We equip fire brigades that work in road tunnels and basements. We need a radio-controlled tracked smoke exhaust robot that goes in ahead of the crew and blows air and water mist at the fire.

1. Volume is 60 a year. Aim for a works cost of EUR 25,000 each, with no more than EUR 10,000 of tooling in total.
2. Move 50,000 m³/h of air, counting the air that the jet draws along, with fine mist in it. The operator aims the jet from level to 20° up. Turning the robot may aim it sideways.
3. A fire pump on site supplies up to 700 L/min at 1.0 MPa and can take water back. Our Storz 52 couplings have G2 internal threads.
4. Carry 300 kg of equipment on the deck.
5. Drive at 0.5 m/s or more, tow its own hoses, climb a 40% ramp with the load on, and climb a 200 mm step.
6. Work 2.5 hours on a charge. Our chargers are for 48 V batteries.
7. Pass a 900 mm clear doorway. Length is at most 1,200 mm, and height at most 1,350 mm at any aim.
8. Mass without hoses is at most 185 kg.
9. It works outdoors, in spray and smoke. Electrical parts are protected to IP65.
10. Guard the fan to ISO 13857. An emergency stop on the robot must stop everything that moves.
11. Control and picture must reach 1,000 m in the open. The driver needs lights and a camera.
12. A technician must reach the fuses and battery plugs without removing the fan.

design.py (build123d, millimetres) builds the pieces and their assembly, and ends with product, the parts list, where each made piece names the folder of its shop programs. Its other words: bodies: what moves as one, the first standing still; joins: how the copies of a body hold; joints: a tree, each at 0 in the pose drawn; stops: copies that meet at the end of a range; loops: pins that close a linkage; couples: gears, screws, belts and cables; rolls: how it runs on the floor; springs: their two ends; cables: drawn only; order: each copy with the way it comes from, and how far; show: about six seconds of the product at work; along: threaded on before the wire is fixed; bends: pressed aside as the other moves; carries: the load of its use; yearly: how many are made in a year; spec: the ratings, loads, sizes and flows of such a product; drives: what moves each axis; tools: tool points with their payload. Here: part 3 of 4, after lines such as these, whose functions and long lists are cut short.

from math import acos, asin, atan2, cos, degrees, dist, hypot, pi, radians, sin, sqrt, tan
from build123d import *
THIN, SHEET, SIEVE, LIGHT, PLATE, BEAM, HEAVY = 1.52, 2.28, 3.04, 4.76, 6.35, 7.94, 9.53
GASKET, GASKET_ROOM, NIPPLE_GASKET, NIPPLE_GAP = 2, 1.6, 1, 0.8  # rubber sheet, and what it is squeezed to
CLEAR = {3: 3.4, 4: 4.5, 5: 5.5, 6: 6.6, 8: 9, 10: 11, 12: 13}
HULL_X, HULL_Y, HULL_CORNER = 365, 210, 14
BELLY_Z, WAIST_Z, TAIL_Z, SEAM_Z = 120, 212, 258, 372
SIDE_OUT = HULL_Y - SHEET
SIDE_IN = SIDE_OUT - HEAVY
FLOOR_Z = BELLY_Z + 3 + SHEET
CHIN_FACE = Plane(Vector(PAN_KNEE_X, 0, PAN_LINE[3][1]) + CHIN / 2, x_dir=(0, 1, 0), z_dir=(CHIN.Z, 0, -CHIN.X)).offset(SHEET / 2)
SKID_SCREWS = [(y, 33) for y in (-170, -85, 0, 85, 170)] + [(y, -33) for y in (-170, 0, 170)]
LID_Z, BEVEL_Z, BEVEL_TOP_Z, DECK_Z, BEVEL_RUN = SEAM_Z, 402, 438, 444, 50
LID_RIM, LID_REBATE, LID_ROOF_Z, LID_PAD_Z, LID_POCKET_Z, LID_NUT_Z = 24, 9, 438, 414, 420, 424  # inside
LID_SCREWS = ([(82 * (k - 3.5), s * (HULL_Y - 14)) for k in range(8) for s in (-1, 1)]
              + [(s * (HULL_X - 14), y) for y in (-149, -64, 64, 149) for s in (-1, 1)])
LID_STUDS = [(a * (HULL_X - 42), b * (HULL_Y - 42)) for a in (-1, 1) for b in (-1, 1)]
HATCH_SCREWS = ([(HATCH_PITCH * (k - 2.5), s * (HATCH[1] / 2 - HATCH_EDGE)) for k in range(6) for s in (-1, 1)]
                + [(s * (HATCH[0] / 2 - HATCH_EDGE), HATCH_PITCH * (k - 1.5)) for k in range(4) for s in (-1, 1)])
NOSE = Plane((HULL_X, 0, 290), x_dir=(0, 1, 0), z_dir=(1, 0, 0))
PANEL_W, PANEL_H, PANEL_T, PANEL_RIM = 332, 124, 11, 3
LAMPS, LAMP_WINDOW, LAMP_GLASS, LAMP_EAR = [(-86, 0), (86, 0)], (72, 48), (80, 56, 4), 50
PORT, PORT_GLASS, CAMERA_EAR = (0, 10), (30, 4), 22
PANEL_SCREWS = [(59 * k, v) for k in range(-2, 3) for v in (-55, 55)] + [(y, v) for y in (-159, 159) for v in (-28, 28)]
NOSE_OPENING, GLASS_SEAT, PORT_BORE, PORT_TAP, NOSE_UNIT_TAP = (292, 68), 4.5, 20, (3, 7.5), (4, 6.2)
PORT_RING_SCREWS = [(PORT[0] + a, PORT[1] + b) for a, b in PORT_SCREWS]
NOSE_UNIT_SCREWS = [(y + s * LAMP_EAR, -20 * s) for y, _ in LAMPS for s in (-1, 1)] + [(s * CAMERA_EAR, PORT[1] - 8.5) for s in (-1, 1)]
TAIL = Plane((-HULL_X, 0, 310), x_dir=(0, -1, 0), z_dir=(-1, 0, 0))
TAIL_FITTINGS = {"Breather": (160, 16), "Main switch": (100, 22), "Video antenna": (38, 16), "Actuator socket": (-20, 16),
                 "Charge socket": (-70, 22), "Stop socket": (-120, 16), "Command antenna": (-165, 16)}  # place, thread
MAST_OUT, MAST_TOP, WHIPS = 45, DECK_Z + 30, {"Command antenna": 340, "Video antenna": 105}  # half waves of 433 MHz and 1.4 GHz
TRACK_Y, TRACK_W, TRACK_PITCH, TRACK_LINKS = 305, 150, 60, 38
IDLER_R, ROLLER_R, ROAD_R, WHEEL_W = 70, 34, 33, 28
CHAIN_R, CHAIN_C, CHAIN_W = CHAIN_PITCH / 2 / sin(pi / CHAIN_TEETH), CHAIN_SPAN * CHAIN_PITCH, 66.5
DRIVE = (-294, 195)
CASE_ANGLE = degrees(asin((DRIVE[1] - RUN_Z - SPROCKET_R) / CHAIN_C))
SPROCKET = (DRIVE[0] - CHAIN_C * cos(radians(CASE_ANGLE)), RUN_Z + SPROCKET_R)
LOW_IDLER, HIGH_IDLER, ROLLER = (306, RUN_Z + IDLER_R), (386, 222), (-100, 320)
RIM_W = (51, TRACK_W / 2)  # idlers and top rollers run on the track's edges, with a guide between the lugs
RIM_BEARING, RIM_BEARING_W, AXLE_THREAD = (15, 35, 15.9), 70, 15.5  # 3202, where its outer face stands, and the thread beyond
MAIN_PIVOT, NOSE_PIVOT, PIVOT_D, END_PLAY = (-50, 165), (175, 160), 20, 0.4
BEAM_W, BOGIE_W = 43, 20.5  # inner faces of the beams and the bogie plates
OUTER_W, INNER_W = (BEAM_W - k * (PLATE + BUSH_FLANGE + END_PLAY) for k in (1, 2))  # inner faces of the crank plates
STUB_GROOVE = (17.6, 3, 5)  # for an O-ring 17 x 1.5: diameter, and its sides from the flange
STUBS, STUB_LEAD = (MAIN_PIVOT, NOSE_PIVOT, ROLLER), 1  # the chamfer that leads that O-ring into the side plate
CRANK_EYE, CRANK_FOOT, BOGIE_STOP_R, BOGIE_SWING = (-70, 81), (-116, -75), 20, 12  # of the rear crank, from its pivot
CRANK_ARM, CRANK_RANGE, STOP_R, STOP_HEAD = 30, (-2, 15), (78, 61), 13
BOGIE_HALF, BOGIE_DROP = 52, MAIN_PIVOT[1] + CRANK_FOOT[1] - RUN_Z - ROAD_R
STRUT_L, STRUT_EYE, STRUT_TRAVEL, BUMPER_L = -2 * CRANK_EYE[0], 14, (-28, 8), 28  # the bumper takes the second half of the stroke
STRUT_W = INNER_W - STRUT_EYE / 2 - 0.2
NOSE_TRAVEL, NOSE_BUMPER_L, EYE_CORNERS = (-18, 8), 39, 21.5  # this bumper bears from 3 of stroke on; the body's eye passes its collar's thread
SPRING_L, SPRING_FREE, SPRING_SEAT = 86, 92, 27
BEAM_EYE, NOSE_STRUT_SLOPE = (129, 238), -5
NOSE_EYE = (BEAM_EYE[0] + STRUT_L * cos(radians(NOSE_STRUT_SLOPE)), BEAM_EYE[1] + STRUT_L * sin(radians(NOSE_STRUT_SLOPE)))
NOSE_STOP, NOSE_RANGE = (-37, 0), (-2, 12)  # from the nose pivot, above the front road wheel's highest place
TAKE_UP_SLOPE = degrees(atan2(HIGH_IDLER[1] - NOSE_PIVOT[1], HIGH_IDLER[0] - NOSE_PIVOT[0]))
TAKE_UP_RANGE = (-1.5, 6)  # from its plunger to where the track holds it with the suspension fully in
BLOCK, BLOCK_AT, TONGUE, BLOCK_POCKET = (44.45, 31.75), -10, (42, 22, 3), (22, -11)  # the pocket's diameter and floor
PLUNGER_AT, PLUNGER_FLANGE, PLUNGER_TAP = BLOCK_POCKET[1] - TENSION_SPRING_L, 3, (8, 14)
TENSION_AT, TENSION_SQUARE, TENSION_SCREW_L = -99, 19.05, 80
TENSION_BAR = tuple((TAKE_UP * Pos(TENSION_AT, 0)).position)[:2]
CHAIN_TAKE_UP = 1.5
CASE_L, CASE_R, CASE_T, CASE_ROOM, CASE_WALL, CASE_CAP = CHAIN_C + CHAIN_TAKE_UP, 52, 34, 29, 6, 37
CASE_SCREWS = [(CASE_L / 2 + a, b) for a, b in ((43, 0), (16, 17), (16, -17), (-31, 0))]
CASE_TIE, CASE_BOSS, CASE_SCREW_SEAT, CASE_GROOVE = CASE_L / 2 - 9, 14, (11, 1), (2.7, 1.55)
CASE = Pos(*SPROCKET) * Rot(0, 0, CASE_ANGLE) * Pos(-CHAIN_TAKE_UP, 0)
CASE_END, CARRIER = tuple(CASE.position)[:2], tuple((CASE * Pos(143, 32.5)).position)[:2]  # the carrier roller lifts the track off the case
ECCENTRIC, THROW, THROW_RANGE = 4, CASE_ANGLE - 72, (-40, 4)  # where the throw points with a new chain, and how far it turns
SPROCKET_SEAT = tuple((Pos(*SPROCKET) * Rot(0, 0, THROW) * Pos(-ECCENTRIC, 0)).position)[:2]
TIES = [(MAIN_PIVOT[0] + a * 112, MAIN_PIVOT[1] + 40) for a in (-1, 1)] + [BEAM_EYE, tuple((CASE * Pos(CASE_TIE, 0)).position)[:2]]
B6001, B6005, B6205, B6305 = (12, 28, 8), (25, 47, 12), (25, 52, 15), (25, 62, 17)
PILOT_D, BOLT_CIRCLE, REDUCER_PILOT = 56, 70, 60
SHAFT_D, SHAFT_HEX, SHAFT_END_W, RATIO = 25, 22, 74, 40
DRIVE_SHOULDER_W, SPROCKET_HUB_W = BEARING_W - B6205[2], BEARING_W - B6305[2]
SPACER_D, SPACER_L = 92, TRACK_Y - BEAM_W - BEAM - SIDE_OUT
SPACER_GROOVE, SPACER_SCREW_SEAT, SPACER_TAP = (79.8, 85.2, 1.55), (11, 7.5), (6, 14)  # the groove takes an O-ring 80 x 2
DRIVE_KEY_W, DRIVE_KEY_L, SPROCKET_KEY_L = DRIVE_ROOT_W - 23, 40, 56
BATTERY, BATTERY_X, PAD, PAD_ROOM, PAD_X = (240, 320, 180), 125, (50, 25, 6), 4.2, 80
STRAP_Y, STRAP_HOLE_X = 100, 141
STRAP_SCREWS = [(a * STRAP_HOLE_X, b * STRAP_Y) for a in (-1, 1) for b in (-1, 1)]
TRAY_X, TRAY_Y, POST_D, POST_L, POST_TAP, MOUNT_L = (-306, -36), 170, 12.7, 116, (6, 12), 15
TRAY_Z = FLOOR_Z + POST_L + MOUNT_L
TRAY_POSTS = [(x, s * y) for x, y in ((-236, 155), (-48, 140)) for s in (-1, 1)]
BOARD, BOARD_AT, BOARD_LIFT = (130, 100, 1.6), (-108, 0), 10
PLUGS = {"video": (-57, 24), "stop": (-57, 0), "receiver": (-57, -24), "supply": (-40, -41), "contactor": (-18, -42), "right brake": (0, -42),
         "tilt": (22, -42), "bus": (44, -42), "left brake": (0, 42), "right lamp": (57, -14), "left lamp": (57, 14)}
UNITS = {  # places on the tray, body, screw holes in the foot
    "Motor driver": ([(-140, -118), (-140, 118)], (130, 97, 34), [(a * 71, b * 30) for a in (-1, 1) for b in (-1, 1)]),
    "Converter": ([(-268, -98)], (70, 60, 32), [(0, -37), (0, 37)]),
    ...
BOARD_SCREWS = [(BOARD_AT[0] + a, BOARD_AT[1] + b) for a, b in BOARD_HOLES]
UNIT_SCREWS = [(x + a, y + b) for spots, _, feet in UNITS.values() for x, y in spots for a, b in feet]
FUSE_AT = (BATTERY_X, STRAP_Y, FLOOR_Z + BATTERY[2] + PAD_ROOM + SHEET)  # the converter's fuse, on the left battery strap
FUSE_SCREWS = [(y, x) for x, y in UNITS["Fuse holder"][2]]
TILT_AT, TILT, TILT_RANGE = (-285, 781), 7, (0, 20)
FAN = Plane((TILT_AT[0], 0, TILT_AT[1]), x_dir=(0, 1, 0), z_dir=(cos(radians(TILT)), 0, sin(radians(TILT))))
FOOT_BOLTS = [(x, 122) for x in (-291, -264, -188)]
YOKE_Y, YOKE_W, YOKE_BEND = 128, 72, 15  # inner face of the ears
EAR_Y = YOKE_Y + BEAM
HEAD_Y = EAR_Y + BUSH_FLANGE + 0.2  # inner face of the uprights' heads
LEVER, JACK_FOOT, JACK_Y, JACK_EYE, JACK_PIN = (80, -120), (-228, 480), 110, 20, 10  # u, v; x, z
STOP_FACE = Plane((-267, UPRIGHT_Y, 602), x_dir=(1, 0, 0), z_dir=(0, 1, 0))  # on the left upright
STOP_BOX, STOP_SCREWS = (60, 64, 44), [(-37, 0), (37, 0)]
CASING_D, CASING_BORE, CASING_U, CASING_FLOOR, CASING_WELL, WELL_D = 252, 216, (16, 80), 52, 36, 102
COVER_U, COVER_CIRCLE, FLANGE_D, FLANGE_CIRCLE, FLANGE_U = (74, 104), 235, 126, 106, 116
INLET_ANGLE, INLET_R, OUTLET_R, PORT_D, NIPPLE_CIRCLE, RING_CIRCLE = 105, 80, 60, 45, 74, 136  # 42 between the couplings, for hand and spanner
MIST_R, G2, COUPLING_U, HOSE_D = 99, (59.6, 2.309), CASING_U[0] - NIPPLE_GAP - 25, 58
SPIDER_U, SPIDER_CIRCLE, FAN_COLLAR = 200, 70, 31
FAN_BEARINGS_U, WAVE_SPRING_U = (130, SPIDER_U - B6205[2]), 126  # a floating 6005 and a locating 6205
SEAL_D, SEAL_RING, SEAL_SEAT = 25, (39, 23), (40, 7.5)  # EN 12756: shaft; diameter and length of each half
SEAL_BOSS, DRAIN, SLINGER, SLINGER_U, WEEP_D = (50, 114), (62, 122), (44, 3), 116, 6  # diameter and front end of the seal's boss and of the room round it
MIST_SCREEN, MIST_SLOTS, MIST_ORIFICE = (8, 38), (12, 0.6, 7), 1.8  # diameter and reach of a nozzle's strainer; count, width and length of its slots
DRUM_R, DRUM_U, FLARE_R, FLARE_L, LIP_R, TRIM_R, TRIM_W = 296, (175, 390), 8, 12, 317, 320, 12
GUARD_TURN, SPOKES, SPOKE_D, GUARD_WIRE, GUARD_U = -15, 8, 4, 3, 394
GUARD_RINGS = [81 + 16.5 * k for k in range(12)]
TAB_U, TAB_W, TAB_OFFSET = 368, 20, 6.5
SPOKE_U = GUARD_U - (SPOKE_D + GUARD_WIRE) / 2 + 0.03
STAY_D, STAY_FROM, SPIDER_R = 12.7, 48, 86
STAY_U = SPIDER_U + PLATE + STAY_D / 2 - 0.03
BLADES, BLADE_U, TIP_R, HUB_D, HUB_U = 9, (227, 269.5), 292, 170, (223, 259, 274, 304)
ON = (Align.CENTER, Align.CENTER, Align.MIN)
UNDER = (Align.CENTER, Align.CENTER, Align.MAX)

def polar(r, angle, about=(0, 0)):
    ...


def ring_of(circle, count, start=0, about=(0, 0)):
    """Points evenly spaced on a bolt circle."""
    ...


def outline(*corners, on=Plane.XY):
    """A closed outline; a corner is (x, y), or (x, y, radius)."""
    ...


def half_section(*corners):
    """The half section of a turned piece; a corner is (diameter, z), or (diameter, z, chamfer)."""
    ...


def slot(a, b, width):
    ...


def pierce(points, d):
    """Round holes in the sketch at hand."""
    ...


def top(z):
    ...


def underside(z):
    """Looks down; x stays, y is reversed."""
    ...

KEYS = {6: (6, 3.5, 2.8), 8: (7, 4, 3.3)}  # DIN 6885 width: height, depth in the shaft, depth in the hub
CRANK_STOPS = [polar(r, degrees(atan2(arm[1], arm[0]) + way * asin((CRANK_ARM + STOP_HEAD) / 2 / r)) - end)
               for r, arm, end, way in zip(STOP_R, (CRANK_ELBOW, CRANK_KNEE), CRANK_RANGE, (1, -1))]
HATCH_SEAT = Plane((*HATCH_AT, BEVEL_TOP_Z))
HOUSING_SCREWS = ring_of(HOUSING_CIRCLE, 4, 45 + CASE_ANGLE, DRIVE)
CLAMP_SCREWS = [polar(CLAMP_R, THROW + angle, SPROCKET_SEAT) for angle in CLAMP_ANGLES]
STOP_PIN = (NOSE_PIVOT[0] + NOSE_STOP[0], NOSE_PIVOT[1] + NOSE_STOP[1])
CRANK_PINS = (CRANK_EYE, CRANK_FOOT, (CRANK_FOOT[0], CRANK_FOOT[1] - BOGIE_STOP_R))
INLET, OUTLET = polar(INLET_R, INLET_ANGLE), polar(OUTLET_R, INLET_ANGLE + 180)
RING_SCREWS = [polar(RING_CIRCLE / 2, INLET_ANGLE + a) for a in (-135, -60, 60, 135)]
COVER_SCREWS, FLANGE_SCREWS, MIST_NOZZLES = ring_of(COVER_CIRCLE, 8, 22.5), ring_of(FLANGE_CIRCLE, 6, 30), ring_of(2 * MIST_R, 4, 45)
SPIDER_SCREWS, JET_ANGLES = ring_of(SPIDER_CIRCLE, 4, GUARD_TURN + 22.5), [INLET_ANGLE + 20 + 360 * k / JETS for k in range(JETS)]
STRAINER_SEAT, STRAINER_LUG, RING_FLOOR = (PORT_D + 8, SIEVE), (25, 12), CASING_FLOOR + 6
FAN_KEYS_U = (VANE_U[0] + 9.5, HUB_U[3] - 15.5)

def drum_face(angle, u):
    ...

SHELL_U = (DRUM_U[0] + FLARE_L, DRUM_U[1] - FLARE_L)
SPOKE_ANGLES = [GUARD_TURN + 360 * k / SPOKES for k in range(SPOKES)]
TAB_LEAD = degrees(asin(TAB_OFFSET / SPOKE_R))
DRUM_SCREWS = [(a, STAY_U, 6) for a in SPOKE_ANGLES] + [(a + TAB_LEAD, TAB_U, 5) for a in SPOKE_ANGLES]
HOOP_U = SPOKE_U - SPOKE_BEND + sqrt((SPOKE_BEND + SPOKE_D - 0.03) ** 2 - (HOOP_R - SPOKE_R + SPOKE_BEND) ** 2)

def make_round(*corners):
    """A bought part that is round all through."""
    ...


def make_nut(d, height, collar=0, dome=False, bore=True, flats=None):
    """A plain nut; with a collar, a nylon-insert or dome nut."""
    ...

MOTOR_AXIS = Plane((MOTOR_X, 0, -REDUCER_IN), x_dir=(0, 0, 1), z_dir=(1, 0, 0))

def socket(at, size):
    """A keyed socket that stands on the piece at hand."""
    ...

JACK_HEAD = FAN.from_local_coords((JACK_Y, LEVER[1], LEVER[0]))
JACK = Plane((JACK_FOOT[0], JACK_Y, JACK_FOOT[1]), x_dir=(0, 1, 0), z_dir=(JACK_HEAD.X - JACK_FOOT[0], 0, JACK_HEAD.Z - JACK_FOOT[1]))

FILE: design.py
def make_mist_nozzle():
    """Its slotted strainer stands in the gallery, whose stream sweeps it; it unscrews with the nozzle"""
    (d, reach), (count, width, length) = MIST_SCREEN, MIST_SLOTS
    with BuildPart() as part:
        revolve(half_section((0, -reach), (d, -reach, 0.5), (d, -8), (10, -8), (10, 0), (11, 0), (11, 18, 2), (MIST_ORIFICE, 18), (MIST_ORIFICE, 14), (5, 14),
                             (5, 1 - reach), (0, 1 - reach)), Axis.Z)
        with BuildSketch(top(1 - reach)):
            with PolarLocations(d / 2 - 1, count):
                Rectangle(3, width)
        extrude(amount=length, mode=Mode.SUBTRACT)
        add(make_nut(10, 7, flats=14))
    return part.part


def make_rim_trim():
    """A U-section edge trim, its ends butted."""
    inside, w = DRUM_R + THIN + FLARE_R + 1.5, TRIM_W / 2
    with BuildPart() as part:
        revolve(outline((inside, -w, 1.5), (TRIM_R, -w, 4), (TRIM_R, w, 4), (inside, w, 1.5), (inside, THIN / 2), (LIP_R, THIN / 2), (LIP_R, -THIN / 2),
                        (inside, -THIN / 2), on=Plane.XZ), Axis.Z)
    return part.part


def make_block(size, radius):
    with BuildPart() as part:
        with BuildSketch():
            RectangleRounded(*size[:2], radius)
        extrude(amount=size[2])
    return part.part


def make_lamp():
    """Six LEDs in reflector cups; z = 0 is its front."""
    with BuildPart() as part:
        with BuildSketch():
            RectangleRounded(86, 60, 4)
        extrude(amount=-38)
        with BuildSketch():
            add(slot((-LAMP_EAR, 20), (-30, 20), 12))
            add(slot((LAMP_EAR, -20), (30, -20), 12))
            pierce([(-LAMP_EAR, 20), (LAMP_EAR, -20)], CLEAR[4])
        extrude(amount=-3)
        with GridLocations(24, 24, 3, 2):
            Cone(4, 11.5, 12, align=UNDER, mode=Mode.SUBTRACT)
            with Locations((0, 0, -12)):
                Sphere(3)
        socket(underside(-38).location, (14, 10, 8))
    return part.part


def make_camera():
    with BuildPart() as part:
        Box(30, 30, 26, align=UNDER)
        Cylinder(8, 5.5, align=ON)
        with BuildSketch():
            add(slot((-CAMERA_EAR, -8.5), (CAMERA_EAR, -8.5), 10))
            pierce([(-CAMERA_EAR, -8.5), (CAMERA_EAR, -8.5)], CLEAR[4])
        extrude(amount=-3)
        socket(underside(-26).location, (12, 8, 6))
    return part.part


BATTERY_SOCKETS = {"plus": (-90, 50), "minus": (-90, 26), "charge": (-90, -10)}


def make_battery():
    with BuildPart() as part:
        Box(*BATTERY, align=ON)
        fillet(part.edges(), 5)
        for x, y in BATTERY_SOCKETS.values():
            socket((x, y, BATTERY[2]), (18, 18, 10))
    return part.part


SOCKETS = {  # on top of each unit on the tray
    "Motor driver": {"plus": (-52, 10), "minus": (-52, -10), "phases": (-22, 0), "encoder": (14, 0), "bus": (48, 10), "bus on": (48, -10)},
    "Converter": {"plus": (-18, 14), "minus": (-18, -14), "out": (20, 0)},
    "Contactor": {"in": (-14, 0), "out": (14, 0), "coil": (0, -18)},
    "Fuse holder": {"in": (0, -18), "out": (0, 18)},
    "Charge guard": {"in": (0, -18), "out": (0, 18)},
    "Bus bar": {"battery": (0, 27), "left": (0, 9), "right": (0, -9), "converter": (0, -27)},
    "Command receiver": {"aerial": (-10, 0), "signal": (10, 0)},
    "Video transmitter": {"aerial": (-10, 8), "camera": (10, 8), "supply": (10, -8)}}


def make_unit(name):
    """A boxed electrical unit on a foot plate, with its sockets on top."""
    _, size, holes = UNITS[name]
    with BuildPart() as part:
        with BuildSketch():
            RectangleRounded(*size[:2], size[0] / 2 - 1 if name == "Contactor" else 3)
        extrude(amount=size[2])
        with BuildSketch():
            for x, y in holes:
                add(slot((x, y), (x / 2, y) if x else (0, y / 2), 12))
            pierce(holes, CLEAR[4])
        extrude(amount=3)
        for x, y in SOCKETS[name].values():
            socket((x, y, size[2]), (12, 12, 8))
    return part.part


def make_main_switch():
    """Its red key passes through the panel nut"""
    with BuildPart() as part:
        revolve(half_section((0, -38), (44, -38), (44, -SHEET), (22, -SHEET), (22, 12), (12, 12), (12, 20), (0, 20)), Axis.Z)
        with Locations((0, 0, 20)):
            Box(20, 6, 22, align=ON)
        with Locations(Plane((0, 14, -28), x_dir=(1, 0, 0), z_dir=(0, 1, 0))), GridLocations(22, 0, 2, 1):
            Cylinder(5, 12, align=ON)
    return part.part


def make_antenna(name):
    """A bulkhead elbow, and a mast that holds the whip above the deck"""
    mast = MAST_TOP - TAIL.origin.Z
    with BuildPart() as part:
        revolve(half_section((0, -16), (16, -16), (16, 0), (22, 0), (22, 4), (18, 4), (18, MAST_OUT + 10, 1), (0, MAST_OUT + 10)), Axis.Z)
        with Locations(Plane((0, 0, MAST_OUT), z_dir=(0, 1, 0))):
            Cylinder(7, mast, align=ON)
            with Locations((0, 0, mast)):
                Cone(5, 2.5, WHIPS[name], align=ON)
    return part.part


def make_stop_box():
    """With two ears, and a cable gland below"""
    with BuildPart() as part:
        with BuildSketch():
            RectangleRounded(*STOP_BOX[:2], 5)
        extrude(amount=STOP_BOX[2])
        with BuildSketch():
            add(slot(*STOP_SCREWS, 12))
            pierce(STOP_SCREWS, CLEAR[4])
        extrude(amount=3)
        with Locations(Plane((0, STOP_BOX[1] / 2, STOP_BOX[2] / 2), z_dir=(0, 1, 0))):
            Cylinder(8, 16, align=ON)
    return part.part


def make_socket():
    """A bulkhead socket with its plug"""
    return make_round((0, -18), (16, -18), (16, 0), (22, 0), (22, 4), (19, 4), (19, 24, 1), (12, 26), (10, 36), (0, 36))


# ---------------------------------------------------------------- places, in the order of assembly

places, bodies, joins, joints, loops, springs, couples, stops, bends, drives = {}, {"frame": []}, [], [], [], [], [], [], [], []
UP, FORWARD = Vector(0, 0, 1), Vector(1, 0, 0)
SIDES = {"right": -1, "left": 1}


def copy(piece, place, body="frame"):
    places.setdefault(piece, []).append(place.location if isinstance(place, Plane) else place)
    bodies.setdefault(body, []).append(f"{piece}-{len(places[piece])}")
    return bodies[body][-1]


def put(way, travel, *copies):
    return {"put": list(copies), "from": list(way), "travel": travel}


def fit(piece, spots, travel, body="frame", sign=1):
    """A step that brings a copy to each spot along the spot's own z."""
    spots = [s.location if isinstance(s, Plane) else s for s in spots]
    return put(spots[0].z_axis.direction * sign, travel, *[copy(piece, spot, body) for spot in spots])


def group(name, steps, way, travel):
    """Built aside, then brought in as one."""
    return [{"group": name, "steps": steps}, put(way, travel, "@" + name)]


def join(how, one, *others):
    joins.extend([one, other, how] for other in others)


def last(piece):
    return f"{piece}-{len(places[piece])}"


def on(face, points, z=0):
    return [face.location * Pos(p[0], p[1], z) for p in points]


FLIP = Rot(180, 0, 0)

def build_hull():
    """Fillet welds all round, those of the top flange from below; then the fittings of the nose."""
    pan = copy("Belly pan", Pos())
    sides = [copy("Side plate", Plane.XZ.offset(-y)) for y in (-SIDE_IN, SIDE_OUT)]
    posts, bosses = fit("Tray post", on(top(FLOOR_Z), TRAY_POSTS), 240), fit("Skid boss", on(CHIN_FACE, SKID_SCREWS, -SHEET), 30, sign=-1)
    front = [{"put": [copy("Front band", Pos())]}, fit("Panel boss", on(NOSE, PANEL_SCREWS, -SHEET), 30, sign=-1)]
    steps = [{"put": [pan]}, fit("Battery frame", [Pos(BATTERY_X, 0, FLOOR_Z)], 240), posts, bosses, put((0, -1, 0), 30, sides[0]), put((0, 1, 0), 30, sides[1]),
             *group("front band", front, FORWARD, 400), put(UP, 170, copy("Rear band", Pos())), fit("Top flange", [Pos(0, 0, SEAM_Z - HEAVY)], 30)]
    join("weld", pan, *sides, "Battery frame-1", *posts["put"], *bosses["put"], "Front band-1", "Rear band-1")
    join("weld", "Front band-1", *front[1]["put"], "Rear band-1", "Top flange-1", *sides)
    join("weld", "Rear band-1", "Top flange-1", *sides)
    steps += [fit("Skid plate", [CHIN_FACE], 40), fit("Skid screw, thread lock", on(CHIN_FACE, SKID_SCREWS, LIGHT), 20)]
    panel = [{"put": [copy("Lamp panel", NOSE)]}, fit("Lamp glass", on(NOSE, LAMPS, GLASS_SEAT - LAMP_GLASS[2]), 20, sign=-1), fit("Lamp", on(NOSE, LAMPS), 20, sign=-1),
             fit("Camera", on(NOSE, [PORT]), 20, sign=-1),
             fit("Unit screw, nylon patch", [spot * FLIP for spot in on(NOSE, NOSE_UNIT_SCREWS, -3)], 50),
             fit("Port glass", on(NOSE, [PORT], PANEL_T - GLASS_SEAT), 20), fit("Port ring", on(NOSE, [PORT], PANEL_T), 20),
             fit("Port screw, thread lock", on(NOSE, PORT_RING_SCREWS, PANEL_T + HEAVY), 25), fit("Panel gasket", [NOSE.offset(GASKET_ROOM - GASKET)], 60, sign=-1)]
    join("glue", "Lamp panel-1", "Lamp glass-1", "Lamp glass-2", "Port glass-1")  # bedded in silicone
    steps += [*group("nose panel", panel, FORWARD, 70), fit("Panel screw, thread lock", on(NOSE, PANEL_SCREWS, PANEL_T), 25)]
    return steps


def build_tail():
    """Main switch, antennas, breather, and the sockets for charger, actuator and stop button"""
    steps = []
    for name, (x, thread) in TAIL_FITTINGS.items():
        spot, inside = TAIL.location * Pos(x, 0), name == "Main switch"
        outer, inner = (f"Panel nut M{thread}", name) if inside else (name, f"Panel nut M{thread}")
        pair = [fit(outer, [spot], 50), {"put": [copy(inner, spot if inside else spot * Pos(0, 0, -SHEET) * FLIP)], "path": [[80, 0, 0], [0, 0, 120]]}]
        steps += pair[::-1] if inside else pair
    return steps


def build_drive(side, s):
    """Reducer and motor, screwed at once to their spacer; then the three stub axles."""
    out, rotor, shaft = Vector(0, s, 0), f"{side} motor", f"{side} drive"
    flange = Plane((DRIVE[0], s * SIDE_IN, DRIVE[1]), x_dir=FORWARD, z_dir=out).location
    motor, key = flange * MOTOR_AXIS.location, Rot(0, 0, -s * 90)
    unit = [{"put": [copy("Reducer case", flange), copy("Reducer output", flange * key, shaft), copy("Reducer input", motor, rotor)]},
            put(FORWARD, 60, copy("Motor stator", motor), copy("Motor rotor", motor, rotor), copy("Motor brake", motor), copy("Motor encoder", motor)),
            fit("Motor screw, thread lock", [motor * Pos(*p, 8) for p in ring_of(90, 4, 45)], 190)]
    steps = [{"group": f"{side} drive unit", "steps": unit}, {"put": [f"@{side} drive unit"], "path": [list(out * -22), [0, 0, 95], [60, 0, 0], [0, 0, 170]]}]
    spacer = flange * Pos(0, 0, HEAVY)
    seats = [spacer * Pos(*p, SPACER_L - SPACER_SCREW_SEAT[1]) for p in ring_of(BOLT_CIRCLE, 4, 45)]
    sealed = [{"put": [copy("Drive spacer", spacer)]}, fit("Spacer O-ring", [spacer * Pos(0, 0, SPACER_GROOVE[2] / 2)], 15, sign=-1)]
    steps += [*group(f"{side} sealed spacer", sealed, out, 30), fit("Sealing washer M6", seats, 20), fit("Drive screw, thread lock", [seat * Pos(0, 0, 1) for seat in seats], 80)]
    wall = lambda at, y, way: Plane((at[0], s * y, at[1]), x_dir=FORWARD, z_dir=out * way)
    for k, at in enumerate(STUBS):
        stub = [{"put": [copy("Roller stub" if at == ROLLER else "Pivot stub", wall(at, SIDE_OUT, 1))]}, fit("Stub O-ring", [wall(at, SIDE_OUT - sum(STUB_GROOVE[1:]) / 2, -1)], 40)]
        steps += group(f"{side} stub {k + 1}", stub, out, 50)
    steps += [fit("Washer M16", [wall(at, SIDE_IN, -1) for at in STUBS], 28), fit("Stub nut", [wall(at, SIDE_IN - 3, -1) for at in STUBS], 24)]
    joints.append({"name": rotor, "type": "hinge", "on": "frame", "moves": rotor, "at": list(motor.position), "axis": [1, 0, 0]})
    couples.append({"follows": rotor, "drive": shaft, "ratio": RATIO, "between": [last("Reducer input"), last("Reducer output")], "unit": True})
    drives.append({"joint": f"{side} track", "by": [last("Motor stator"), last("Motor rotor")], "rated": 85, "peak": 170, "speed": 450, "brake": True})  # 0.6 m/s
    return steps


def build_running_gear(side, s):
    """From the hull outward: inner beam, inner plates, what lies between, outer plates, outer beam, chain case, track."""
    out = Vector(0, s, 0)
    point = lambda at, w=0: [at[0], s * (TRACK_Y + w), at[1]]
    axle = lambda at, w, way=1, turn=0: Plane(point(at, w), x_dir=(cos(radians(turn)), 0, sin(radians(turn))), z_dir=out * way).location
    shift = lambda at, by, hand=1: (at[0] + hand * by[0], at[1] + by[1])
    shaft, sprocket, nose = f"{side} drive", f"{side} track", f"{side} nose arm"
    beam, lower, upper = BEAM_W + BEAM, 270, 90

    def plate(at, w, thickness, hand=1):
        """A flat piece from w outward, or turned back to front."""
        return Plane(point(at, w + thickness * (s * hand > 0)), x_dir=(hand, 0, 0), z_dir=(0, -hand, 0))

    def hinge(name, carrier, at, axis=1, **more):
        joints.append({"name": name, "type": "hinge", "on": carrier, "moves": name, "at": point(at), "axis": [0, axis, 0], **more})

    def bearing(size, spot, outer_body, inner_body, sign=1):
        return put(spot.z_axis.direction * sign, 30, copy(f"Outer ring {size}", spot, outer_body), copy(f"Inner ring {size}", spot, inner_body))

    def eccentric(way, w):
        """Bedded in grease, and clamped from the beam's far side."""
        return [fit("Eccentric housing", [axle(SPROCKET_SEAT, 0, way, THROW)], 30, sign=-1), bearing(6305, axle(SPROCKET, way * w, way), "frame", sprocket, -1),
                fit("Clamp screw, nylon patch", [axle(p, way * beam, way) for p in CLAMP_SCREWS], 30)]

    def stop_screws(spots, way):
        return [fit("Stop screw", [axle(at, way * BEAM_W, -way) for at in spots], 25), fit("Lock nut M8", [axle(at, way * beam, way) for at in spots], 15)]

    def bushed_plate(piece, at, w, way, body, hand=1):
        """w is the plate's inner face."""
        steps = [{"put": [copy(piece, plate(at, w if way > 0 else -w - PLATE, PLATE, hand), body)]}, fit("Pivot bush", [axle(at, way * (w + PLATE), way)], 15, body)]
        join("press", last(piece), last("Pivot bush"))
        return steps

    def pin_screws(spots, w, way, body="frame"):
        return fit("Pin screw, thread lock", [axle(at, way * w, way) for at in spots], 25, body)

    def cap_screw(at, w, way, body="frame"):
        return fit("Cap screw, thread lock", [axle(at, way * w, way)], 25, body)

    def rim(piece, at, way, body, carrier, face=RIM_W[0], seat=RIM_BEARING_W - RIM_BEARING[2]):
        """face and seat: where the wheel and its bearing begin."""
        steps = [{"put": [copy(piece, axle(at, way * face, way), body)]}, bearing(3202, axle(at, way * seat, way), body, carrier, -1),
                 fit("Retaining ring", [axle(at, way * (seat - 1.55), way)], 15, body, -1)]
        join("press", last(piece), last("Outer ring 3202"))
        join("snap", last("Retaining ring"), last(piece))
        wheels.setdefault(body, last(piece))
        return steps

    def guide(piece, tube, at, body, carrier):
        """A wheel in the track's middle, clamped between two tubes."""
        half = RIM_BEARING[2] / 2
        steps = [fit(tube, [axle(at, -half, -1)], 150, carrier, -1), *group(f"{body} hub", rim(piece, at, 1, body, carrier, -WHEEL_W / 2, -half), out, 110),
                 fit(tube, [axle(at, half)], 90, carrier)]
        hinge(body, carrier, at)
        return steps

    def axle_nut(at, way, body):
        return [fit("Washer M12", [axle(at, way * RIM_BEARING_W, way)], 20, body), fit("Axle nut, thread lock", [axle(at, way * (RIM_BEARING_W + 2.5), way)], 20, body)]

    def key(piece, at, w, turn, body):
        spot = axle(at, w, 1, turn) * Pos(SHAFT_D / 2 - KEYS[8][1], 0)
        return {"put": [copy(piece, spot, body)], "path": [list(spot.x_axis.direction * 12), list(out * 110)]}

    def strut(name, start, slope, w, carrier, driver):
        name, along = f"{name} {'outer' if w > 0 else 'inner'}", Vector(cos(radians(slope)), 0, sin(radians(slope)))
        spot = Plane(point(start, w), x_dir=(0, 1, 0), z_dir=along)
        damper, spring, travel = ("Nose damper", "Nose spring", NOSE_TRAVEL) if driver == nose else ("Damper", "Suspension spring", STRUT_TRAVEL)
        rod, bumper, body = (copy(f"{damper} {part}", spot, f"{name} {moves}") for part, moves in (("rod", "rod"), ("bumper", "rod"), ("body", "body")))
        steps = [{"put": [rod, bumper, body]}, fit(spring, [spot.offset(SPRING_SEAT)], 140), fit("Preload collar", [spot.offset(SPRING_SEAT + SPRING_L)], 45, f"{name} body")]
        springs.append({"copy": last(spring), "from": [f"{name} rod", list(spot.offset(SPRING_SEAT).origin)],
                        "to": [f"{name} body", list(spot.offset(SPRING_SEAT + SPRING_L).origin)]})
        # The eye turns freely on its pin; the linkage and the damper's stroke allow less than its range
        joints.extend([{"name": f"{name} rod", "type": "hinge", "on": carrier, "moves": f"{name} rod", "at": point(start, w), "axis": [0, 1, 0], "range": [-20, 20]},
                       {"name": f"{name} body", "type": "slide", "on": f"{name} rod", "moves": f"{name} body", "at": point(start, w), "axis": list(along), "range": travel}])
        loops.append({"between": [f"{name} body", driver], "at": point(polar(STRUT_L, slope, start), w), "axis": [0, 1, 0]})
        stops.extend({"joint": f"{name} body", "at": end, "between": [body, rod]} for end in travel)
        bends.append([bumper, body])
        return group(name, steps, out, 110)

    wheels, track = {}, copy("Track", plate((0, 0), 0, 0))

    # Drive shaft, its seal and the inner beam
    keyed = [{"put": [copy("Drive shaft", axle(DRIVE, 0, 1, upper), shaft)]}]
    steps = group(f"{side} keyed shaft", keyed + [key("Drive key", DRIVE, DRIVE_KEY_W, upper, shaft)], out, 130) + [fit("Shaft seal", [axle(DRIVE, -beam - 1)], 140)]
    join("press", f"Drive spacer-{len(places['Shaft seal'])}", last("Shaft seal"))
    front_stops = [shift(MAIN_PIVOT, p, -1) for p in CRANK_STOPS]
    inner = [{"put": [copy("Inner beam", plate((0, 0), -beam, BEAM))]}, *eccentric(-1, SPROCKET_HUB_W - 0.3),
             *stop_screws(front_stops, -1), fit("Beam tie", [axle(at, -BEAM_W) for at in TIES], 20), pin_screws(TIES, beam, -1),
             fit("Sprocket shaft", [axle(SPROCKET, 0, 1, lower)], 140, sprocket, -1), key("Sprocket key", SPROCKET, 0, lower, sprocket)]
    steps += [*group(f"{side} inner beam", inner, out, 160), fit("Beam screw, thread lock", [axle(p, -BEAM_W) for p in ring_of(BOLT_CIRCLE, 4, 0, DRIVE)], 40),
              fit("Stop pin", [axle(STOP_PIN, 0.05 - BEAM_W)], 20), fit("Carrier pin", [axle(CARRIER, 0.05 - BEAM_W)], 20),
              *guide("Guide roller", "Carrier tube", CARRIER, f"{side} carrier roller", "frame")]

    # The cranks are alike, one turned back to front, so that their plates interleave
    cranks = {"front": (-1, OUTER_W, INNER_W), "rear": (1, INNER_W, OUTER_W)}
    pins = {end: [shift(MAIN_PIVOT, p, hand) for p in CRANK_PINS] for end, (hand, _, _) in cranks.items()}
    crank_plates = {}
    for end, (hand, inside, _) in cranks.items():
        body = f"{side} {end} crank"
        half = bushed_plate("Crank plate", MAIN_PIVOT, inside, -1, body, hand) + [fit("Crank pin", [axle(at, -inside) for at in pins[end]], 20, body), pin_screws(pins[end], inside + PLATE, -1, body)]
        steps += group(f"{body} inner half", half, out, 130)
        hinge(body, "frame", MAIN_PIVOT, hand, range=CRANK_RANGE)  # each alone; together they meet the dampers' bumpers first
        crank_plates[end] = last("Crank plate"), last("Crank pin")
    stops.extend({"joint": f"{side} front crank", "at": at, "between": [crank_plates["front"][0], f"Stop screw-{len(places['Stop screw']) - 1 + k}"]} for k, at in enumerate(CRANK_RANGE))

    # The nose arm, with the sprung take-up of its upper idler
    take_up, ahead = f"{side} take-up", Vector(cos(radians(TAKE_UP_SLOPE)), 0, sin(radians(TAKE_UP_SLOPE)))
    idlers = {f"{side} lower idler": (LOW_IDLER, nose), f"{side} upper idler": (HIGH_IDLER, take_up)}
    facing = lambda at, way=1: Plane(Vector(point(HIGH_IDLER)) + ahead * at, x_dir=(0, 1, 0), z_dir=ahead * way)
    head = PLUNGER_AT - PLUNGER_FLANGE + PLUNGER_TAP[1] - 2 - TENSION_SCREW_L
    tensioner = [{"put": [copy("Tension bar", axle(TENSION_BAR, 0, 1, TAKE_UP_SLOPE), nose)]}, fit("Tension nut", [facing(TENSION_AT - TENSION_SQUARE / 2, -1)], 15, nose),
                 fit("Tension screw", [facing(head, -1)], 95, nose), fit("Tension plunger", [facing(PLUNGER_AT)], 20, nose), fit("Tension spring", [facing(PLUNGER_AT)], 45),
                 put(ahead, 30, copy("Tension block", axle(HIGH_IDLER, 0, 1, TAKE_UP_SLOPE) * Pos(BLOCK_AT, 0), take_up))]
    half = bushed_plate("Nose plate", NOSE_PIVOT, OUTER_W, -1, nose) + [fit("Nose pin", [axle(NOSE_EYE, -OUTER_W)], 20, nose)]
    half += [*group(f"{side} tensioner", tensioner, out, 90), pin_screws([NOSE_EYE], OUTER_W + PLATE, -1, nose), cap_screw(TENSION_BAR, OUTER_W + PLATE, -1, nose)]
    hinge(nose, "frame", NOSE_PIVOT, -1, range=NOSE_RANGE)
    joints.append({"name": take_up, "type": "slide", "on": nose, "moves": take_up, "at": point(HIGH_IDLER), "axis": list(ahead), "range": TAKE_UP_RANGE})
    stops.extend({"joint": nose, "at": at, "between": [last("Nose plate"), last("Stop pin")]} for at in NOSE_RANGE)
    springs.append({"copy": last("Tension spring"), "from": [nose, list(facing(PLUNGER_AT).origin)], "to": [take_up, list(facing(BLOCK_POCKET[1]).origin)]})
    for body, (at, carrier) in idlers.items():
        middle = guide("Guide wheel", "Guide tube", at, f"{side} guide wheel", nose) if at == LOW_IDLER else []
        half += [fit("Idler axle", [axle(at, 0)], 170, carrier), *middle, fit("Axle collar", [axle(at, -OUTER_W - PLATE, -1)], 50, carrier),
                 *group(f"{body} inner", rim("Idler", at, -1, body, carrier), -out, 50), *axle_nut(at, -1, carrier)]
        hinge(body, carrier, at)
    steps += group(f"{nose} inner half", half, out, 170)
    stops.extend({"joint": take_up, "at": at, "between": pair} for at, pair in zip(TAKE_UP_RANGE, ([last("Tension block"), last("Tension plunger")], [last("Idler"), track])))

    def spacers(end, way):
        w = INNER_W if way > 0 else 0.1 - OUTER_W
        return [fit("Side spacer", [axle(at, w) for at in pins[end][:2]], 90, f"{side} {end} crank"), fit("Side spacer", [axle(NOSE_EYE, w)], 90, nose),
                fit("Tie spacer", [axle(BEAM_EYE, INNER_W if way > 0 else 0.1 - BEAM_W)], 100)]

    def bogie_plate(foot, way, body):
        steps = [{"put": [copy("Bogie plate", plate(foot, BOGIE_W if way > 0 else -BOGIE_W - LIGHT, LIGHT), body)]}, fit("Bogie bush", [axle(foot, way * (BOGIE_W + LIGHT), way)], 15, body)]
        join("press", last("Bogie plate"), last("Bogie bush"))
        return steps

    steps += spacers("front", -1)
    for end in cranks:
        body, foot = f"{side} {end} bogie", pins[end][1]
        axles = {f"{side} {end} road wheel {k + 1}": shift(foot, (a * BOGIE_HALF, -BOGIE_DROP)) for k, a in enumerate((-1, 1))}
        bogie = bogie_plate(foot, -1, body)
        for wheel, at in axles.items():
            hub = [{"put": [copy("Road wheel", axle(at, 0), wheel)]}]
            for way in (-1, 1):
                hub += [bearing(6001, axle(at, way * (WHEEL_W / 2 - B6001[2]), way), wheel, body), fit("Wheel spigot", [axle(at, 0, way)], 25, body)]
                join("press", last("Road wheel"), last("Outer ring 6001"))
            bogie += group(f"{wheel} hub", hub, out, 60)
            hinge(wheel, body, at)
            wheels[wheel] = last("Road wheel")
            bends.append([track, last("Road wheel")])
        bogie += [*group(f"{body} outer plate", bogie_plate(foot, 1, body), out, 20), fit("Wheel bolt", [axle(at, BOGIE_W + LIGHT) for at in axles.values()], 75, body),
                  fit("Lock nut M8", [axle(at, -BOGIE_W - LIGHT, -1) for at in axles.values()], 20, body)]
        steps += group(f"{body} unit", bogie, out, 110)
        # A bogie rocks on rough ground at any height of its crank; on a flat floor the cranks must lift it first
        joints.insert(-2, {"name": body, "type": "hinge", "on": f"{side} {end} crank", "moves": body, "at": point(foot), "axis": [0, 1, 0],
                           "range": [-BOGIE_SWING, BOGIE_SWING], "after": {f"{side} {crank} crank": 7 for crank in cranks}})
        stops.extend({"joint": body, "at": at, "between": [last("Bogie plate"), crank_plates[end][1]]} for at in (-BOGIE_SWING, BOGIE_SWING))

    # Coil-over dampers, two side by side
    for w in (-STRUT_W, STRUT_W):
        steps += strut(f"{side} main strut", pins["rear"][0], 0, w, f"{side} rear crank", f"{side} front crank") + strut(f"{side} nose strut", BEAM_EYE, NOSE_STRUT_SLOPE, w, "frame", nose)
        if w < 0:
            steps += [fit("Middle spacer", [axle(at, STRUT_EYE / 2 + 0.1 - STRUT_W)], 70, body)
                      for at, body in ((pins["rear"][0], f"{side} rear crank"), (pins["front"][0], f"{side} front crank"), (BEAM_EYE, "frame"), (NOSE_EYE, nose))]
    steps += spacers("rear", 1)
    for end, (hand, _, outside) in cranks.items():
        body = f"{side} {end} crank"
        steps += [*group(f"{body} outer half", bushed_plate("Crank plate", MAIN_PIVOT, outside, 1, body, hand), out, 40), pin_screws(pins[end], outside + PLATE, 1, body)]
    steps += [*group(f"{nose} outer half", bushed_plate("Nose plate", NOSE_PIVOT, OUTER_W, 1, nose), out, 60),
              pin_screws([NOSE_EYE], OUTER_W + PLATE, 1, nose), cap_screw(TENSION_BAR, OUTER_W + PLATE, 1, nose)]

    # Sprocket, outer beam and chain case
    outer = [{"put": [copy("Outer beam", plate((0, 0), BEAM_W, BEAM))]}, *eccentric(1, SPROCKET_HUB_W),
             fit("Bearing housing", [axle(DRIVE, 0, 1, CASE_ANGLE)], 30, sign=-1), bearing(6205, axle(DRIVE, DRIVE_SHOULDER_W), "frame", shaft, -1),  # in flange sealant
             fit("Housing screw, thread lock", [axle(p, beam) for p in HOUSING_SCREWS], 30), *stop_screws([shift(MAIN_PIVOT, p) for p in CRANK_STOPS], 1)]
    stops.extend({"joint": f"{side} rear crank", "at": at, "between": [last("Crank plate"), name]} for at, name in zip(CRANK_RANGE, outer[-2]["put"]))
    steps += [fit("Track sprocket", [axle(SPROCKET, 0, 1, lower)], 130, sprocket), *group(f"{side} outer beam", outer, out, 70), pin_screws(TIES, beam, 1),
              fit("Main cap", [axle(MAIN_PIVOT, beam)], 20), cap_screw(MAIN_PIVOT, beam + 4.5, 1),
              fit("Nose cap", [axle(NOSE_PIVOT, beam)], 20), fit("End screw, thread lock", [axle(NOSE_PIVOT, beam + 10)], 30)]
    for at, turn, body in ((SPROCKET, lower, sprocket), (DRIVE, upper, shaft)):
        steps += [fit("Chain wheel", [axle(at, 0, 1, turn)], 40, body),
                  fit("End washer", [axle(at, SHAFT_END_W)], 15, body), fit("End screw, thread lock", [axle(at, SHAFT_END_W + 3.5)], 30, body)]
        hinge(body, "frame", at)
    chain = copy("Chain", plate((0, 0), CHAIN_W, 0).location * CASE * Pos(CHAIN_TAKE_UP, 0))
    couples.append({"follows": shaft, "drive": sprocket, "between": [last("Chain wheel"), f"Chain wheel-{len(places['Chain wheel']) - 1}"], "belt": chain})
    rim_face, posts = axle(CASE_END, beam, 1, CASE_ANGLE), [tuple((CASE * Pos(*p)).position) for p in CASE_SCREWS]
    case = [{"put": [copy("Chain case", rim_face)]}, fit("Sealing cap", [axle(at, beam + CASE_ROOM) for at in (CASE_END, DRIVE)], 15),
            fit("Chain guide", [axle(at, beam + 0.25) for at in posts[1:3]], 40, sign=-1), fit("Case O-ring", [rim_face * Pos(0, 0, CASE_GROOVE[1] / 2)], 15, sign=-1)]
    join("press", last("Chain case"), *case[1]["put"])
    steps += [{"put": [chain], "in_place": "wound"}, *group(f"{side} chain case", case, out, 40),  # closed by its joining link, and packed with grease
              fit("Sealing washer M6", [axle(at, beam + CASE_T - CASE_SCREW_SEAT[1]) for at in posts], 15),
              fit("Case screw, thread lock", [axle(at, beam + CASE_T - CASE_SCREW_SEAT[1] + 1) for at in posts], 50)]

    # With the tension screw run back and the upper idler slid after it, the track has 30 of slack. It is hooked on the sprocket first, and its
    # lugs are then lifted over the guides one after the other; the outer idlers and top roller follow. The screw is then run in until the
    # plunger meets its block, and let back 1.2 turns
    roller = f"{side} top roller"
    steps += [*group(f"{roller} inner", rim("Top roller", ROLLER, -1, roller, "frame"), out, 170), *guide("Guide roller", "Roller tube", ROLLER, f"{side} guide roller", "frame"),
              {"put": [track], "in_place": "wound"},  # an endless track, levered on from the side
              *group(f"{roller} outer", rim("Top roller", ROLLER, 1, roller, "frame"), out, 50), *axle_nut(ROLLER, 1, "frame")]
    for body, (at, carrier) in idlers.items():
        steps += [fit("Axle collar", [axle(at, OUTER_W + PLATE)], 50, carrier), *group(f"{body} outer", rim("Idler", at, 1, body, carrier), out, 50), *axle_nut(at, 1, carrier)]
        bends.extend([track, name] for name in bodies[body] if name.startswith("Idler"))
    bends.append([track, last("Guide wheel")])
    hinge(roller, "frame", ROLLER)
    couples.extend({"follows": body, "drive": sprocket, "between": [wheel, last("Track sprocket")], "belt": track} for body, wheel in wheels.items())
    return steps


def build_electrics():
    """Battery and tray, then the lid and its hatch."""
    steps = [fit("Battery", [Pos(BATTERY_X, 0, FLOOR_Z)], 260)]
    for side, s in SIDES.items():
        strap = [{"put": [copy("Battery strap", Pos(BATTERY_X, s * STRAP_Y, FLOOR_Z + PLATE))]},
                 fit("Battery pad", [Pos(BATTERY_X + x, s * STRAP_Y, FLOOR_Z + BATTERY[2] + PAD_ROOM - PAD[2]) for x in (-PAD_X, PAD_X)], 30, sign=-1)]
        join("glue", last("Battery strap"), *strap[1]["put"])
        if s > 0:
            strap.insert(1, fit("Fuse plate", [Pos(*FUSE_AT)], 30))
            join("weld", last("Battery strap"), last("Fuse plate"))
            strap += [fit("Converter fuse", [Pos(*FUSE_AT) * Pos(0, 0, PLATE) * Rot(0, 0, -90)], 30),
                      fit("Unit screw, nylon patch", [Pos(*FUSE_AT) * Pos(*p, PLATE + 3) for p in FUSE_SCREWS], 50)]
        steps += group(f"{side} strap", strap, UP, 260)
    steps += [fit("Strap screw, thread lock", [Pos(BATTERY_X + x, y, FLOOR_Z + PLATE + SHEET) for x, y in STRAP_SCREWS], 260),
              fit("Rubber mount", on(top(FLOOR_Z + POST_L), TRAY_POSTS), 150)]
    face = top(TRAY_Z + LIGHT)
    tray = [{"put": [copy("Tray", top(TRAY_Z))]}]
    tray += [fit(name, on(face, spots), 70) for name, (spots, _, _) in UNITS.items()]
    tray += [fit("Unit screw, nylon patch", on(face, UNIT_SCREWS, 3), 70), fit("Board spacer", on(face, BOARD_SCREWS), 70),
             fit("Controller board", on(face, [BOARD_AT], BOARD_LIFT), 70), fit("Board screw, thread lock", on(face, BOARD_SCREWS, BOARD_LIFT + BOARD[2]), 70)]
    return steps + [*group("tray", tray, UP, 130), fit("Tray screw, thread lock", on(face, TRAY_POSTS), 130),
                    fit("Lid stud, thread lock", on(top(LID_NUT_Z + 12), LID_STUDS), 20), fit("Lid gasket", [top(SEAM_Z)], 80), fit("Lid", [Pos()], 80),
                    fit("Sealing washer M6", on(top(BEVEL_Z), LID_SCREWS), 50), fit("Lid screw, thread lock", on(top(BEVEL_Z + 1), LID_SCREWS), 90),
                    fit("Sealing washer M10", on(top(LID_NUT_Z), LID_STUDS), 30), fit("Dome nut, thread lock", on(top(LID_NUT_Z + 1.5), LID_STUDS), 30),
                    fit("Hatch gasket", [HATCH_SEAT.offset(-GASKET_ROOM)], 30), fit("Hatch", [HATCH_SEAT], 30), fit("Hatch screw, nylon patch", on(HATCH_SEAT, HATCH_SCREWS, PLATE), 30)]

def build_fan():
    """Turbine, rear guard, impeller, drum and front guard on the bench; then onto the uprights."""
    u, here = FAN.z_dir, FAN.location
    at = lambda z, turn=0: here * Pos(0, 0, z) * Rot(0, 0, turn)
    rear = lambda p, z, turn=0: here * Pos(*p, z) * Rot(0, 0, turn) * FLIP
    front = lambda points, z: on(FAN, points, z)
    key = lambda z: put(FAN.x_dir, 12, copy("Fan key", at(z) * Pos(10 - KEYS[6][1], 0), "rotor"))
    shaft = [{"put": [copy("Fan shaft", here, "rotor")]}]
    for size, z, sign in zip((6005, 6205), FAN_BEARINGS_U, (-1, 1)):
        shaft.append(put(u * sign, 130, copy(f"Outer ring {size}", at(z), "fan"), copy(f"Inner ring {size}", at(z), "rotor")))
        join("press", "Fan shaft-1", last(f"Inner ring {size}"))
    cover = [{"put": [copy("Turbine cover", here, "fan")]}, fit("Cover O-ring", [at(COVER_U[0] + 2.825)], 15, "fan", -1)]
    steps = [{"put": [copy("Shaft housing", here, "fan")]}, fit("Wave spring", [at(WAVE_SPRING_U)], 90, "fan"), *group("fan shaft", shaft, u, 160),
             fit("Slinger", [at(SLINGER_U)], 75, "rotor", -1),
             *group("turbine cover", cover, -u, 70), put(-u, 60, copy("Face seal seat", at(CASING_U[1] + SEAL_RING[1]), "fan"), copy("Face seal ring", at(CASING_U[1]), "rotor")),
             fit("Yoke", [here], 330, "fan"), fit("Flange screw, thread lock", front(FLANGE_SCREWS, FLANGE_U + BEAM), 40, "fan"),
             key(FAN_KEYS_U[0]), fit("Runner", [here], 40, "rotor", -1), fit("End washer", [rear((0, 0), CASING_FLOOR + 4)], 15, "rotor"),
             fit("Rotor screw, thread lock", [rear((0, 0), CASING_FLOOR + 0.5)], 25, "rotor")]
    join("press", "Turbine cover-1", "Face seal seat-1")
    join("press", "Fan shaft-1", "Slinger-1")
    casing = [{"put": [copy("Turbine casing", here, "fan")]}, fit("Nozzle ring", [here], 45, "fan"), fit("Ring screw, thread lock", front(RING_SCREWS, RING_FLOOR), 45, "fan"),
              fit("Strainer", [rear(INLET, CASING_U[0] + STRAINER_SEAT[1], INLET_ANGLE)], 15, "fan")]
    for port in (INLET, OUTLET):
        spot = rear(port, CASING_U[0], INLET_ANGLE)
        casing += [fit("Nipple gasket", [spot], 15, "fan"), fit("Hose nipple", [spot * Pos(0, 0, NIPPLE_GAP)], 20, "fan"),
                   fit("Nipple screw, thread lock", [spot * Pos(*p, NIPPLE_GAP + 10) for p in ring_of(NIPPLE_CIRCLE, 4, 45)], 60, "fan")]
    casing.append(fit("Hose coupling", [rear(port, COUPLING_U) for port in (INLET, OUTLET)], 30, "fan"))
    steps += [*group("turbine casing", casing, -u, 130), fit("Cover screw, thread lock", front(COVER_SCREWS, COVER_U[1]), 50, "fan"),
              fit("Mist nozzle", front(MIST_NOZZLES, COVER_U[1]), 45, "fan")]  # in thread sealant

    # Both guards are resistance welded at every crossing; the stays are TIG welded along their plate
    guard = [{"put": [copy("Spider plate", at(SPIDER_U), "fan")]}, put(u, 20, *[copy("Drum stay", at(STAY_U, a) * Pos(STAY_FROM, 0) * Rot(0, 90, 0), "fan") for a in SPOKE_ANGLES]),
             fit("Guard spiral", [at(STAY_U - (STAY_D + GUARD_WIRE) / 2 + 0.03, GUARD_TURN)], 20, "fan", -1)]
    for name in ("Spider plate-1", "Guard spiral-1"):
        join("weld", name, *guard[1]["put"])
    impeller = [{"put": [copy("Impeller hub", here, "rotor")]}]
    for k in range(BLADES):
        spot = at(0, 360 * k / BLADES)
        impeller.append(put(spot.x_axis.direction, 20, copy("Impeller blade", spot, "rotor")))
        join("weld", "Impeller hub-1", last("Impeller blade"))  # TIG fillets on both sides
    drum = [{"put": [copy("Drum", here, "fan")]}, fit("Bell mouth", [at(SHELL_U[0]) * FLIP], 20, "fan"), fit("Bell mouth", [at(SHELL_U[1])], 20, "fan")]
    join("weld", "Drum-1", "Bell mouth-1", "Bell mouth-2")
    steps += [*group("rear guard", guard, u, 110), fit("Spider screw, thread lock", front(SPIDER_SCREWS, SPIDER_U + PLATE), 25, "fan"),
              fit("Rotor spacer", [at(SPIDER_U)], 110, "rotor"), key(FAN_KEYS_U[1]), *group("impeller", impeller, u, 90), fit("Hub cap", [at(HUB_U[3])], 15, "rotor"), fit("Rotor screw, thread lock", [at(HUB_U[3] + 3.5)], 25, "rotor"),
              *group("flared drum", drum, u, 160)]
    guard = [{"put": [copy("Guard disc", at(SPOKE_U + SPOKE_D / 2 - 0.03), "fan")]}, put(-u, 20, *[copy("Guard spokes", at(0, a), "fan") for a in SPOKE_ANGLES[::2]]),
             put(u, 20, *[copy(f"Guard ring {k + 1}", at(GUARD_U), "fan") for k in range(len(GUARD_RINGS))], copy("Guard hoop", at(HOOP_U), "fan"))]
    for name in ("Guard disc-1", *guard[2]["put"]):
        join("weld", name, *guard[1]["put"])
    for k, a in enumerate(SPOKE_ANGLES):
        guard.append(fit("Guard tab", [here * drum_face(a + TAB_LEAD, TAB_U).offset(-THIN - 0.2 - PLATE).location], 15, "fan"))
        join("weld", guard[1]["put"][k // 2], last("Guard tab"))
    screws = [fit("Drum screw, thread lock" if size == 6 else "Guard screw, thread lock", [here * drum_face(a, z).location], 20, "fan") for a, z, size in DRUM_SCREWS]
    steps += [*screws[:SPOKES], *group("front guard", guard, u, 50), *screws[SPOKES:]]
    for k, z in enumerate(DRUM_U):
        steps.append({"put": [copy("Rim trim", at(z), "fan")], "in_place": "wound"})  # pushed on once round the rim
        join("glue", f"Bell mouth-{k + 1}", last("Rim trim"))

    # Actuator and uprights
    across = lambda p, y, way: Plane((p[0], y, p[1]), x_dir=FORWARD, z_dir=(0, way, 0)).location
    head = (JACK_HEAD.X, JACK_HEAD.Z)
    clip = lambda spot, body: put(-spot.x_axis.direction, 15, copy("E-clip", spot, body))
    steps += [fit("Lever stud", [across(head, YOKE_Y, -1)], 30, "fan"), fit("Lock nut M8", [across(head, EAR_Y, 1)], 20, "fan"),
              {"put": [copy("Actuator case", JACK, "actuator case"), copy("Actuator rod", JACK, "actuator rod")], "path": [[0, -26, 0], [0, 0, -250]]},
              clip(across(head, JACK_Y - JACK_EYE / 2 - 0.35, -1), "fan")]
    join("snap", "E-clip-1", "Lever stud-1")
    mount = []
    for side, s in SIDES.items():
        leg = [{"put": [copy(f"{side.capitalize()} upright", Pos())]}]
        if s > 0:
            leg.append(put(UP, 40, *[copy("Actuator lug", across(JACK_FOOT, y, -1)) for y in (JACK_Y - JACK_EYE / 2 - 0.5, JACK_Y + JACK_EYE / 2 + 0.5 + PLATE)]))
            join("weld", "Left upright-1", *leg[1]["put"])
            leg += [put((0, 1, 0), 30, copy("Stop box", STOP_FACE), copy("Stop button", STOP_FACE.offset(STOP_BOX[2]))), fit("Unit screw, nylon patch", on(STOP_FACE, STOP_SCREWS, 3), 60)]
        leg.append(fit("Pivot bush", [across(TILT_AT, s * HEAD_Y, -s)], 15))
        join("press", leg[0]["put"][0], last("Pivot bush"))
        feet = [(x, s * y) for x, y in FOOT_BOLTS]
        mount += [*group(f"{side} upright", leg, UP, 40), fit("Washer M10", on(top(DECK_Z + PLATE), feet), 20), fit("Foot bolt, thread lock", on(top(DECK_Z + PLATE + 2), feet), 35)]
    mount += group("fan head", steps, UP, 400)
    for s in SIDES.values():
        outside = HEAD_Y + PLATE + 0.2
        mount += [fit("Tilt sleeve", [across(TILT_AT, s * EAR_Y, s)], 20, "fan"), fit("Washer M12", [across(TILT_AT, s * outside, s)], 15, "fan"),
                  fit("Tilt bolt", [across(TILT_AT, s * (outside + 2.5), s)], 45, "fan"), fit("Lock nut M12", [across(TILT_AT, s * YOKE_Y, -s)], 22, "fan")]
    pin = across(JACK_FOOT, JACK_Y - JACK_EYE / 2 - 0.5 - PLATE, 1)
    mount += [fit("Clevis pin", [pin], 45, sign=-1), clip(pin * Pos(0, 0, JACK_EYE + 1 + 2 * PLATE + 0.55), "frame")]
    join("snap", "E-clip-2", "Clevis pin-1")
    pivot = [TILT_AT[0], 0, TILT_AT[1]]
    # The turbine drives the rotor with 21 N m at 2,200 rpm, on 630 L/min at 1 MPa; it coasts when the water is shut off
    joints.extend([{"name": "fan tilt", "type": "hinge", "on": "frame", "moves": "fan", "at": pivot, "axis": [0, -1, 0], "range": [a - TILT for a in TILT_RANGE]},
                   {"name": "fan rotor", "type": "hinge", "on": "fan", "moves": "rotor", "at": pivot, "axis": list(-u), "holds_by": "load"},
                   {"name": "actuator swing", "type": "hinge", "on": "frame", "moves": "actuator case", "at": list(JACK.origin), "axis": [0, 1, 0], "range": [-5, 8]},
                   {"name": "actuator stroke", "type": "slide", "on": "actuator case", "moves": "actuator rod", "at": list(JACK.origin), "axis": list(JACK.z_dir), "range": [-13.5, 36.5]}])
    loops.append({"between": ["actuator rod", "fan"], "at": list(JACK_HEAD), "axis": [0, 1, 0]})
    # Rated on the shortest lever, 94 with the fan level; its brake is the self-locking screw
    drives.append({"joint": "fan tilt", "by": ["Actuator case-1", "Actuator rod-1"], "rated": 94, "peak": 140, "speed": 3, "brake": True})
    return mount


order = build_hull()
for side_name, side_sign in SIDES.items():
    order += build_drive(side_name, side_sign)
order += build_tail()
for side_name, side_sign in SIDES.items():
    order += build_running_gear(side_name, side_sign)
order += build_electrics() + build_fan()


# ---------------------------------------------------------------- cables and hoses

def lead(d, finish, *corners, start="frame"):
    """A cable along a line of corners, each rounded; its first end may sit on another body."""
    corners = [Vector(c) for c in corners]
    ways = [(b - a).normalized() for a, b in zip(corners, corners[1:])]
    through = [(corners[0], ways[0])]
    for corner, before, after in zip(corners[1:], ways, ways[1:]):
        setback = 3.5 * d * tan(radians(before.get_angle(after)) / 2)
        through += [(corner - before * setback, before), (corner + after * setback, after)]
    through.append((corners[-1], ways[-1]))
    return {"d": d, "finish": finish, "through": [["frame" if k else start, list(p), list(way)] for k, (p, way) in enumerate(through)]}


def over(z, a, b, *via):
    """Up out of one socket, across at a height, and down into another."""
    return [a, (*a[:2], z), *[(*p, z) for p in via], (*b[:2], z), b]


def terminal(unit, name, number=0):
    spots, size, _ = UNITS[unit]
    return (*[a + b for a, b in zip(spots[number], SOCKETS[unit][name])], TRAY_Z + LIGHT + size[2] + 8)


def plug(name):
    return (BOARD_AT[0] + PLUGS[name][0], BOARD_AT[1] + PLUGS[name][1], TRAY_Z + LIGHT + BOARD_LIFT + BOARD[2])


def pole(name):
    return (BATTERY_X + BATTERY_SOCKETS[name][0], BATTERY_SOCKETS[name][1], FLOOR_Z + BATTERY[2] + 10)


def from_tail(name, depth, z, end, *via):
    """Forward out of a fitting in the rear wall, up, across and down."""
    y, level = -TAIL_FITTINGS[name][0], TAIL.origin.Z
    return [(depth - HULL_X, y, level), *over(z, (depth - HULL_X + 24, y, level), end, *via)]
